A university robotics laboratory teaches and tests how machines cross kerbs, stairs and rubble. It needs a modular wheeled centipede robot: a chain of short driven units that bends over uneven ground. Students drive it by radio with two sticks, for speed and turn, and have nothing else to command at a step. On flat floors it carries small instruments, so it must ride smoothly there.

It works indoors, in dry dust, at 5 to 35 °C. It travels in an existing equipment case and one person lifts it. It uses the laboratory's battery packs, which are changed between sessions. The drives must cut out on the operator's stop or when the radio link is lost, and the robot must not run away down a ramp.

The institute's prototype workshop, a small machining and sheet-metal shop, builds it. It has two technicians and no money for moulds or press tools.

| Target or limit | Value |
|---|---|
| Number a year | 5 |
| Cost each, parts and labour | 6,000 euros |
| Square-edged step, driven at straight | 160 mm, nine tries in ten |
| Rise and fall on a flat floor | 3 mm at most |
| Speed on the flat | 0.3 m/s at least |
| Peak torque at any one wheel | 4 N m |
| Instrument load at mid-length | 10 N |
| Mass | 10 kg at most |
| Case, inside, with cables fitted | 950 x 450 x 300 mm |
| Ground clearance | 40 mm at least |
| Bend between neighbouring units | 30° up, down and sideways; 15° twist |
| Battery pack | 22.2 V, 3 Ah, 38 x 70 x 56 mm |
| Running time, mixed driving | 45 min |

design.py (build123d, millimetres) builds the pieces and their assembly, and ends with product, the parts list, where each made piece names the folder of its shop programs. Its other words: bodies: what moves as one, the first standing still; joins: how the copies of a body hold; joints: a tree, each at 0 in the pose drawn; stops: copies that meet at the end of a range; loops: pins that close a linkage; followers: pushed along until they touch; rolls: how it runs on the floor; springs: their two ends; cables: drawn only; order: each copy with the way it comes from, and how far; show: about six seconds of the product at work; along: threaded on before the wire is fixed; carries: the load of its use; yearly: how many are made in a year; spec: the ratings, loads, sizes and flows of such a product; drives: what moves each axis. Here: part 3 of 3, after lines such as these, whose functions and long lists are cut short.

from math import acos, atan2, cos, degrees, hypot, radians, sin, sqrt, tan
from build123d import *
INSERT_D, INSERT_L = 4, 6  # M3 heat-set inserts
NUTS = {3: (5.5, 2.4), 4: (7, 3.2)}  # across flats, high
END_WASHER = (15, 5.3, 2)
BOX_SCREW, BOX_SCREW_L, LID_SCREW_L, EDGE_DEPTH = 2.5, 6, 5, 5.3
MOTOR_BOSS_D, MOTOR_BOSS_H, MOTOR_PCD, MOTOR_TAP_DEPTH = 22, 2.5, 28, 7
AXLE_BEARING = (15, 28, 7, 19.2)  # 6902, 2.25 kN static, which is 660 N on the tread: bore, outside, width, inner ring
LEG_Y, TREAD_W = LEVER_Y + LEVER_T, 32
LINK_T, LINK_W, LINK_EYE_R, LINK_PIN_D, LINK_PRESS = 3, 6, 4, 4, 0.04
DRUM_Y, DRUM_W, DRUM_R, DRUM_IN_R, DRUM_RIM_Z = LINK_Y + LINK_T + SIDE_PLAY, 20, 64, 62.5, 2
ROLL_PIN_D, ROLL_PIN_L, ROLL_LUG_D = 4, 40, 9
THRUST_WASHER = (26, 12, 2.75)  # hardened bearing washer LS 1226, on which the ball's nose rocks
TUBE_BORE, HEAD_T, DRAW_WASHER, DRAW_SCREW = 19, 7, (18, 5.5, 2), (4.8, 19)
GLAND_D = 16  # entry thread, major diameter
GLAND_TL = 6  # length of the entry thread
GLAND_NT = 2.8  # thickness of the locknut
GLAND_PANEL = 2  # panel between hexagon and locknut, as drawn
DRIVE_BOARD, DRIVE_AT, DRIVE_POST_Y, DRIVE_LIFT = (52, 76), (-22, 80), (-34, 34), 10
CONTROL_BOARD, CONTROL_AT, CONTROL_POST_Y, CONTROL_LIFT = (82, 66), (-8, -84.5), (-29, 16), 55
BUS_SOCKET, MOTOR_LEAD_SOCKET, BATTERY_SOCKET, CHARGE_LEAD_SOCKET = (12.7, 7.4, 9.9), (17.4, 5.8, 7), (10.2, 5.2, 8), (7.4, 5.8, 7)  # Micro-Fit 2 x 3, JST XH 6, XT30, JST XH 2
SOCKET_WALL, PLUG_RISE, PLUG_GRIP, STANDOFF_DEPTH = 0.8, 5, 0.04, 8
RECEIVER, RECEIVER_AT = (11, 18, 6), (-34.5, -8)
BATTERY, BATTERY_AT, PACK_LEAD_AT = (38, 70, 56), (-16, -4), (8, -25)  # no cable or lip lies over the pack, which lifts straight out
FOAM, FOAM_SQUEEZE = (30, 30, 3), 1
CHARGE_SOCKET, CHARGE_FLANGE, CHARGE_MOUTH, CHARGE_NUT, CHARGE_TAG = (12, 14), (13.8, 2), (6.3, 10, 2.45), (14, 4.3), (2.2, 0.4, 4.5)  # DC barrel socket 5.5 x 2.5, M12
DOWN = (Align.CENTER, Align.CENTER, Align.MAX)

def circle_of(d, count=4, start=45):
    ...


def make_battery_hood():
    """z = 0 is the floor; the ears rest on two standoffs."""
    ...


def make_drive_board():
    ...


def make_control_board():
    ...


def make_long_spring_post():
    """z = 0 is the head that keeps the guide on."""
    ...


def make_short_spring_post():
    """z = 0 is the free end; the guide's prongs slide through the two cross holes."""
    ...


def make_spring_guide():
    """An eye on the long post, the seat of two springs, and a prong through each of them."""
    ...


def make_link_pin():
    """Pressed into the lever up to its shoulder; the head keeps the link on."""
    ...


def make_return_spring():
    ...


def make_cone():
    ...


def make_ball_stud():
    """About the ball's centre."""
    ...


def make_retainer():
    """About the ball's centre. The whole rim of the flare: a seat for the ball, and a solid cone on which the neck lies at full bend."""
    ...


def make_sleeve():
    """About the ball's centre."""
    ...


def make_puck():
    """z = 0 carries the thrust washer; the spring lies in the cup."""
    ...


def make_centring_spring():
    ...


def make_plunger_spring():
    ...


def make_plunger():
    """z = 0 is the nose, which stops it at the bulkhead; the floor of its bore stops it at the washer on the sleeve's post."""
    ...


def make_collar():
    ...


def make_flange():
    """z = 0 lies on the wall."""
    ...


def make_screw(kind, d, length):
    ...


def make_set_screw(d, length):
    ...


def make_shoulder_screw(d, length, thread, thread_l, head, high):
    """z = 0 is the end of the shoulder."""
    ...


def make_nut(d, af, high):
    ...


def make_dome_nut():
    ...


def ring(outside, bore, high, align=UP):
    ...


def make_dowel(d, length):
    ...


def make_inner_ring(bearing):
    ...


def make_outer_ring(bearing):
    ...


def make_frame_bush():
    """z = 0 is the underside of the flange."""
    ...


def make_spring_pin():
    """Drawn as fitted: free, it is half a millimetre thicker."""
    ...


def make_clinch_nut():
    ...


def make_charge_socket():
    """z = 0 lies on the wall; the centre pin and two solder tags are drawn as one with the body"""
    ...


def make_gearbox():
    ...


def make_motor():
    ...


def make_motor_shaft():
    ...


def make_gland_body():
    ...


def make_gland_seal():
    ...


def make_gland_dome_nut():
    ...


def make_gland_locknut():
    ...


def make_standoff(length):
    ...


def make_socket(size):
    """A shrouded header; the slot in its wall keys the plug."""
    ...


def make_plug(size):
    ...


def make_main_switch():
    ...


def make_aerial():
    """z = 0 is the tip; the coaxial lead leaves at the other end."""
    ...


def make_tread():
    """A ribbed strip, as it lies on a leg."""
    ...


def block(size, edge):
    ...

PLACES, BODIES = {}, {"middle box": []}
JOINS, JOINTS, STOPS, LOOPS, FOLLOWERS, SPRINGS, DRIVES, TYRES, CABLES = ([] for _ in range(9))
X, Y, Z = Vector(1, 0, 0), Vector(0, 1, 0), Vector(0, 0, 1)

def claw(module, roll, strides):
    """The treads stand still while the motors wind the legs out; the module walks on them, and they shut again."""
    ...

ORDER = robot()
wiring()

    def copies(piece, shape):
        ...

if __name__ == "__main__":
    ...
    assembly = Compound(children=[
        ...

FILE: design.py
        *copies("Link pin", make_link_pin()),  # Link pin
        *copies("Long spring post", make_long_spring_post()),  # Long spring post
        *copies("Short spring post", make_short_spring_post()),  # Short spring post
        *copies("Spring guide", make_spring_guide()),  # Spring guide
        *copies("Return spring", make_return_spring()),  # Return spring
        *copies("Cone", make_cone()),  # Cone
        *copies("Ball stud", make_ball_stud()),  # Ball stud
        *copies("Retainer", make_retainer()),  # Retainer
        *copies("Sleeve", make_sleeve()),  # Sleeve
        *copies("Collar", make_collar()),  # Collar
        *copies("Plunger", make_plunger()),  # Plunger
        *copies("Flange", make_flange()),  # Flange
        *copies("Centring puck", make_puck()),  # Centring puck
        *copies("Centring spring", make_centring_spring()),  # Centring spring
        *copies("Plunger spring", make_plunger_spring()),  # Plunger spring
        *copies("Battery hood", make_battery_hood()),  # Battery hood
        *copies("Drive board", make_drive_board()),  # Drive board
        *copies("Control board", make_control_board()),  # Control board
        *copies("Gearbox", make_gearbox()),  # Gearbox
        *copies("Motor", make_motor()),  # Motor
        *copies("Motor shaft", make_motor_shaft()),  # Motor shaft
        *copies("Axle bearing inner ring", make_inner_ring(AXLE_BEARING)),  # Axle bearing inner ring
        *copies("Axle bearing outer ring", make_outer_ring(AXLE_BEARING)),  # Axle bearing outer ring
        *copies("Frame bush", make_frame_bush()),  # Frame bush
        *copies("Box screw", make_screw("cap", BOX_SCREW, BOX_SCREW_L)),  # Box screw
        *copies("Lid screw", make_screw("cap", BOX_SCREW, LID_SCREW_L)),  # Lid screw
        *copies("Motor screw", make_screw("countersunk", 3, 10)),  # Motor screw
        *copies("Housing screw", make_screw("button", 3, 8)),  # Housing screw
        *copies("Clinch nut", make_clinch_nut()),  # Clinch nut
        *copies("End washer", ring(*END_WASHER)),  # End washer
        *copies("End screw", make_screw("button", 5, 12)),  # End screw
        *copies("Tie screw", make_screw("button", 4, 10)),  # Tie screw
        *copies("Post screw", make_screw("button", 3, 8)),  # Post screw
        *copies("Swivel screw", make_screw("flanged", 3, 5)),  # Swivel screw
        *copies("Stop screw", make_screw("cap", 3, 4)),  # Stop screw
        *copies("Pivot screw", make_screw("cap", 4, 45)),  # Pivot screw
        *copies("Pivot nut", make_nut(4, *NUTS[4])),  # Pivot nut
        *copies("Dome nut", make_dome_nut()),  # Dome nut
        *copies("Link screw", make_shoulder_screw(LINK_PIN_D, DRUM_Y - LEG_Y, 3, 7, 7, 3)),  # Link screw
        *copies("Lever screw", make_screw("pan", 2.9, 13)),  # Lever screw
        *copies("Tread", make_tread()),  # Tread
        *copies("Neck pin", make_spring_pin()),  # Neck pin
        *copies("Thrust washer", ring(*THRUST_WASHER)),  # Thrust washer
        *copies("Draw washer", ring(*DRAW_WASHER)),  # Draw washer
        *copies("Draw screw", make_screw("pan", *DRAW_SCREW)),  # Draw screw
        *copies("Foam pad", block(FOAM, 0.5)),  # Foam pad
        *copies("Insert M3", ring(INSERT_D, 3, INSERT_L, DOWN)),  # Insert M3
        *copies("Retainer screw", make_screw("button", 3, 10)),  # Retainer screw
        *copies("Roll pin", make_dowel(ROLL_PIN_D, ROLL_PIN_L)),  # Roll pin
        *copies("Collar screw", make_set_screw(3, 6)),  # Collar screw
        *copies("Tube screw", make_set_screw(4, 8)),  # Tube screw
        *copies("Flange screw", make_screw("button", 3, 10)),  # Flange screw
        *copies("Flange nut", make_nut(3, *NUTS[3])),  # Flange nut
        *copies("Gland body", make_gland_body()),  # Gland body
        *copies("Gland seal", make_gland_seal()),  # Gland seal
        *copies("Gland dome", make_gland_dome_nut()),  # Gland dome
        *copies("Gland nut", make_gland_locknut()),  # Gland nut
        *copies("Short standoff", make_standoff(DRIVE_LIFT)),  # Short standoff
        *copies("Long standoff", make_standoff(CONTROL_LIFT)),  # Long standoff
        *copies("Button screw", make_screw("button", 3, 6)),  # Button screw
        *copies("Bus socket", make_socket(BUS_SOCKET)),  # Bus socket
        *copies("Feed socket", make_socket(BUS_SOCKET)),  # Feed socket
        *copies("Bus plug", make_plug(BUS_SOCKET)),  # Bus plug
        *copies("Motor socket", make_socket(MOTOR_LEAD_SOCKET)),  # Motor socket
        *copies("Motor plug", make_plug(MOTOR_LEAD_SOCKET)),  # Motor plug
        *copies("Battery socket", make_socket(BATTERY_SOCKET)),  # Battery socket
        *copies("Battery plug", make_plug(BATTERY_SOCKET)),  # Battery plug
        *copies("Charge lead socket", make_socket(CHARGE_LEAD_SOCKET)),  # Charge lead socket
        *copies("Charge lead plug", make_plug(CHARGE_LEAD_SOCKET)),  # Charge lead plug
        *copies("Charge socket", make_charge_socket()),  # Charge socket
        *copies("Charge nut", make_nut(CHARGE_SOCKET[0], *CHARGE_NUT)),  # Charge nut
        *copies("Main switch", make_main_switch()),  # Main switch
        *copies("Receiver", block(RECEIVER, 0.5)),  # Receiver
        *copies("Aerial", make_aerial()),  # Aerial
        *copies("Battery", block(BATTERY, 6)),  # Battery
    ])


def made(folder, material, finish):
    return {"folder": folder, "material": material, "finish": finish}


def unit(name, material, finish, grams, threads=()):
    return {"bought": name, "material": material, "finish": finish, "grams": grams, **({"threads": list(threads)} if threads else {})}


def thread(d, pitch, start, end, male=False, point=(0, 0)):
    return {"male": male, "d": d, "pitch": pitch, "from": [*point, start], "to": [*point, end]}


def forming_screw(d, pitch, length, finish, grams):
    """A common set screw, which forms its own thread in printed nylon."""
    return unit(f"socket set screw ISO 4026 M{d} x {length}, flat point", "steel", finish, grams, [thread(d, -pitch, 0, -length, male=True)])


SHEET, PLATE, STAINLESS = "aluminium 5052-H32", "aluminium 6061-T6", "stainless steel 303"
WHITE, GREY, BLACK = "#e9e8e2 plastic", "#85888c plastic", "blackened steel"
GEAR_MOTOR = "planetary gear motor 36 mm, 100:1, 24 V 1.65 A, 60 rpm, 3 N m, encoder, keyed shaft"
GLAND = "brass cable gland M16 x 1.5, cable 5 to 9 mm, IP68"
CHARGE = "panel DC socket 5.5 x 2.5, M12 x 1, 30 V 5 A"

product = {
    "name": "Modular wheeled centipede robot",
    "yearly": 5,
    "pieces": {
        "Lid": made("lid", SHEET, "aluminium"),
        "Floor": made("floor", SHEET, "aluminium"),
        "Skid": made("skid", "acetal (POM)", WHITE),
        "Blank wall": made("blank_wall", SHEET, "aluminium"),
        "Coupling wall": made("coupling_wall", SHEET, "aluminium"),
        "Cone wall": made("cone_wall", SHEET, "aluminium"),
        "Socket wall": made("socket_wall", SHEET, "aluminium"),
        "End wall left": made("end_wall_left", PLATE, "aluminium"),
        "End wall right": made("end_wall_right", PLATE, "aluminium"),
        "Bearing housing": made("bearing_housing", PLATE, "aluminium"),
        "Axle": made("axle", STAINLESS, "stainless steel"),
        "Outer frame": made("outer_frame", PLATE, "aluminium"),
        "Inner frame": made("inner_frame", PLATE, "aluminium"),
        "Tie post": made("tie_post", PLATE, "aluminium"),
        "Long spacer": made("long_spacer", PLATE, "aluminium"),
        "Short spacer": made("short_spacer", PLATE, "aluminium"),
        "Drum": made("drum", PLATE, "aluminium"),
        "Leg right": made("leg_right", "PA12", WHITE),
        "Leg left": made("leg_left", "PA12", WHITE),
        "Leg bush": made("leg_bush", "brass C360", "nickel-plated"),
        "Lever": made("lever", PLATE, "aluminium"),
        "Link": made("link", PLATE, "aluminium"),
        "Link pin": made("link_pin", STAINLESS, "stainless steel"),
        "Long spring post": made("long_spring_post", PLATE, "aluminium"),
        "Short spring post": made("short_spring_post", PLATE, "aluminium"),
        "Spring guide": made("spring_guide", "PA12", GREY),
        "Return spring": made("return_spring", "spring steel", BLACK),
        "Cone": made("cone", "PA12", WHITE),
        "Ball stud": made("ball_stud", "case-hardening steel 16MnCr5", BLACK),
        "Retainer": made("retainer", "PA12", GREY),
        "Sleeve": made("sleeve", "PA12", GREY),
        "Collar": made("collar", "PA12", GREY),
        "Plunger": made("plunger", "PA12", WHITE),
        "Flange": made("flange", "PA12", WHITE),
        "Centring puck": made("puck", "acetal (POM)", WHITE),
        "Centring spring": made("centring_spring", "spring steel", BLACK),
        "Plunger spring": made("plunger_spring", "spring steel", BLACK),
        "Battery hood": made("battery_hood", "PA12", WHITE),
        "Drive board": made("drive_board", "FR4", "green"),
        "Control board": made("control_board", "FR4", "green"),
        "Gearbox": unit(GEAR_MOTOR, "steel and zinc", "steel", 182, [thread(3, 0.5, 0, -MOTOR_TAP_DEPTH, point=p) for p in circle_of(MOTOR_PCD)]),
        "Motor": unit(GEAR_MOTOR, "zinc steel", "grey zinc steel", 227),
        "Motor shaft": unit(GEAR_MOTOR, "steel C45", "steel", 11),
        "Axle bearing inner ring": {"bought": "BEARING 6902"},
        "Axle bearing outer ring": {"bought": "BEARING 6902"},
        "Frame bush": unit("flanged plain bush 15 x 17 x 4, flange 23, plastic", "acetal (POM)", "black plastic", 0.55),
        "Box screw": {"bought": "ISO4762 M2.5x6", "finish": BLACK},
        "Lid screw": {"bought": "ISO4762 M2.5x5", "finish": BLACK},
        "Motor screw": {"bought": "ISO10642 M3x10", "finish": "stainless steel"},
        "Housing screw": {"bought": "ISO7380 M3x8", "finish": "stainless steel"},
        "Clinch nut": {"bought": "CLINCH M3"},
        "End washer": unit("heavy washer DIN 7349 M5, 15 x 5.3 x 2", "steel", BLACK, 2.4),
        "End screw": {"bought": "ISO7380 M5x12", "finish": "stainless steel"},
        "Tie screw": {"bought": "ISO7380 M4x10", "finish": "stainless steel"},
        "Post screw": {"bought": "ISO7380 M3x8", "finish": "stainless steel"},
        "Swivel screw": unit("flanged button head screw ISO 7380-2 M3 x 5", "stainless steel 304", "stainless steel", 0.55, [thread(3, 0.5, 0, -5, male=True)]),
        "Stop screw": {"bought": "ISO4762 M3x4", "finish": BLACK},
        "Pivot screw": {"bought": "ISO4762 M4x45", "finish": BLACK},
        "Pivot nut": {"bought": "ISO4032 M4"},
        "Dome nut": {"bought": "DIN1587 M4", "finish": BLACK},
        "Link screw": unit("shoulder screw 4 x 4, M3, 12.9", "alloy steel 12.9", BLACK, 1.5, [thread(3, 0.5, -1.5, -7, male=True)]),
        "Lever screw": {"bought": "TAPPING 2.9x13", "finish": BLACK},
        "Tread": unit("fine-ribbed rubber strip 32 x 1.5, off-white, 60 Shore A, cut to length", "rubber", "#e9e8e2 rubber", 5.7),
        "Neck pin": unit("spring pin ISO 8752 4 x 24", "spring steel", BLACK, 1.4),
        "Thrust washer": unit("hardened bearing washer LS 1226, 12 x 26 x 2.75", "bearing steel 100Cr6", "steel", 9),
        "Draw washer": unit("large washer ISO 7094 M5, 18 x 5.5 x 2", "steel", "zinc steel", 3.6),
        "Draw screw": {"bought": "TAPPING 4.8x19"},
        "Foam pad": unit("self-adhesive foam pad 30 x 30 x 3", "foam", "black", 0.4),
        "Insert M3": {"bought": "INSERT M3x6"},
        "Retainer screw": {"bought": "ISO7380 M3x10", "finish": "stainless steel"},
        "Roll pin": {"bought": "ISO2338 4x40"},
        "Collar screw": forming_screw(3, 0.5, 6, BLACK, 0.25),
        "Tube screw": forming_screw(4, 0.7, 8, BLACK, 0.6),
        "Flange screw": {"bought": "ISO7380 M3x10", "finish": "stainless steel"},
        "Flange nut": {"bought": "ISO4032 M3"},
        "Gland body": unit(GLAND, "brass", "nickel-plated", 15.1, [thread(GLAND_D, 1.5, 0, -GLAND_TL, male=True)]),
        "Gland seal": unit(GLAND, "rubber", "black", 0.8),
        "Gland dome": unit(GLAND, "brass", "nickel-plated", 9.7),
        "Gland nut": unit(GLAND, "brass", "nickel-plated", 2, [thread(GLAND_D, 1.5, -GLAND_PANEL, -GLAND_PANEL - GLAND_NT)]),
        "Short standoff": unit("hexagon standoff M3 x 10, female-female, 5.5 across flats, brass", "brass", "brass", 1.8, [thread(3, 0.5, end, DRIVE_LIFT / 2) for end in (0, DRIVE_LIFT)]),
        "Long standoff": unit("hexagon standoff M3 x 55, female-female, 5.5 across flats, aluminium", "aluminium", "aluminium", 3.6, [thread(3, 0.5, 0, STANDOFF_DEPTH), thread(3, 0.5, CONTROL_LIFT, CONTROL_LIFT - STANDOFF_DEPTH)]),
        "Button screw": {"bought": "ISO7380 M3x6", "finish": "stainless steel"},
        "Bus socket": unit("Micro-Fit 3.0 header, upright, 2 x 3 ways, 8.5 A", "PA6", "black plastic", 1.2),
        "Feed socket": unit("Micro-Fit 3.0 header, right angle, 2 x 3 ways, 8.5 A", "PA6", "black plastic", 1.4),
        "Bus plug": unit("Micro-Fit 3.0 plug, 2 x 3 ways, 8.5 A, AWG 18 to 24", "PA6", "black plastic", 1.4),
        "Motor socket": unit("JST XH header, 6 ways, 3 A", "PA6", "white plastic", 0.6),
        "Motor plug": unit("JST XH plug, 6 ways, 3 A", "PA6", "white plastic", 0.7),
        "Battery socket": unit("XT30 board connector, 2 poles, 15 A", "PA6", "yellow plastic", 1),
        "Battery plug": unit("XT30 plug, 2 poles, 15 A", "PA6", "yellow plastic", 1),
        "Charge lead socket": unit("JST XH header, 2 ways, 3 A", "PA6", "white plastic", 0.25),
        "Charge lead plug": unit("JST XH plug, 2 ways, 3 A", "PA6", "white plastic", 0.3),
        "Charge socket": unit(CHARGE, "PA6", "black plastic", 2.6, [thread(CHARGE_SOCKET[0], 1, 0, -CHARGE_SOCKET[1], male=True)]),
        "Charge nut": unit(CHARGE, "brass", "nickel-plated", 2.1, [thread(CHARGE_SOCKET[0], 1, 0, CHARGE_NUT[1])]),
        "Main switch": unit("latching push switch for circuit boards, on-off, 30 V 16 A, long stem and cap", "PA6", "black plastic", 6),
        "Receiver": unit("2.4 GHz radio control receiver, 5 V, serial output and failsafe switch output, coaxial aerial", "FR4", "black plastic", 2),
        "Aerial": unit("2.4 GHz quarter-wave whip antenna, 31 mm, sheathed, on a coaxial lead with MHF4 plug", "copper", "black plastic", 0.6),
        "Battery": unit("lithium-ion battery pack 6S1P 18650, 22.2 V 3 Ah 20 A, with protection board and thermistor", "steel", "blue plastic", 300),
    },
    "bodies": BODIES,
    "joins": JOINS,
    "joints": JOINTS,
    "stops": STOPS,
    "loops": LOOPS,
    "followers": FOLLOWERS,
    "springs": SPRINGS,
    "drives": DRIVES,
    "rolls": {"along": X, "wheels": TYRES},
    # Supply: the 22.2 V pack (20 A) feeds the control board through two 1.5 mm2 leads and the XT30 (15 A), a 15 A fuse and the main switch (16 A).
    #   Drive rail, 22.2 V, 13.4 A with all six motors at their limit: through the stop relay (16 A), then a 5 A fuse for each module (4.5 A).
    #   Logic rail, 22.2 V 0.3 A: from the main switch through a 1 A fuse; each board makes its own 3.3 V (the control board 5 V, also for the receiver).
    #   Charging, 25.2 V 1.5 A: from the socket in the middle module's front wall, through two 0.34 mm2 cores, a 3 A fuse and a diode; the main switch may be off.
    # Bus: one 7 mm cable from the control board to each drive board, on Micro-Fit plugs. Drive rail and ground have 0.75 mm2; logic rail, RS-485 A and B and the stop line 0.25.
    #   An SM712 TVS array clamps A and B at each of the six bus sockets.
    # Each motor, 1.65 A rated: a DRV8871 on its module's drive board, limited to 2.2 A, the brake relay, and a 4.6 mm lead of six 0.34 mm2 cores.
    # Each encoder: two inputs of that board's controller, through the same lead. The inertial sensor is on the board.
    # Stop: the coils of the stop relay and the three brake relays return through the stop line and two transistors in series, one held by the controller, one by the receiver itself.
    #   The transmitter's stop switch, a lost link, the main button or a pulled cable drops the relays: the drives are cut, and each motor is shorted, which needs no power.
    # The aerial's coaxial lead plugs onto the receiver and passes through the back wall; its 31 mm radiator is bonded in the flange's plastic tube, from 21 mm outside the box.
    "cables": CABLES,
    "order": ORDER,
    "show": [{"move": {"roll": 200}, "seconds": 0.7},
             {"move": {"roll": 400, "front ball.tilt": 25, "rear ball.tilt": -20}, "seconds": 0.8},
             {"move": {"roll": 550, "front ball.tilt": 0, "rear ball.tilt": 0, "front slide": -8, "rear slide": -8}, "seconds": 0.7},
             {"move": {"roll": 600, "front slide": 0, "rear slide": 0}, "seconds": 0.3},
             *claw("front", 600, 22), *claw("rear", 920, 12)],
    "carries": [{"on": ["Lid-2"], "newtons": 10}],
    "spec": {"grams": 7500, "volts": 22.2, "loads": [{"joint": "front right wheel", "newton_metres": 4}]},
}
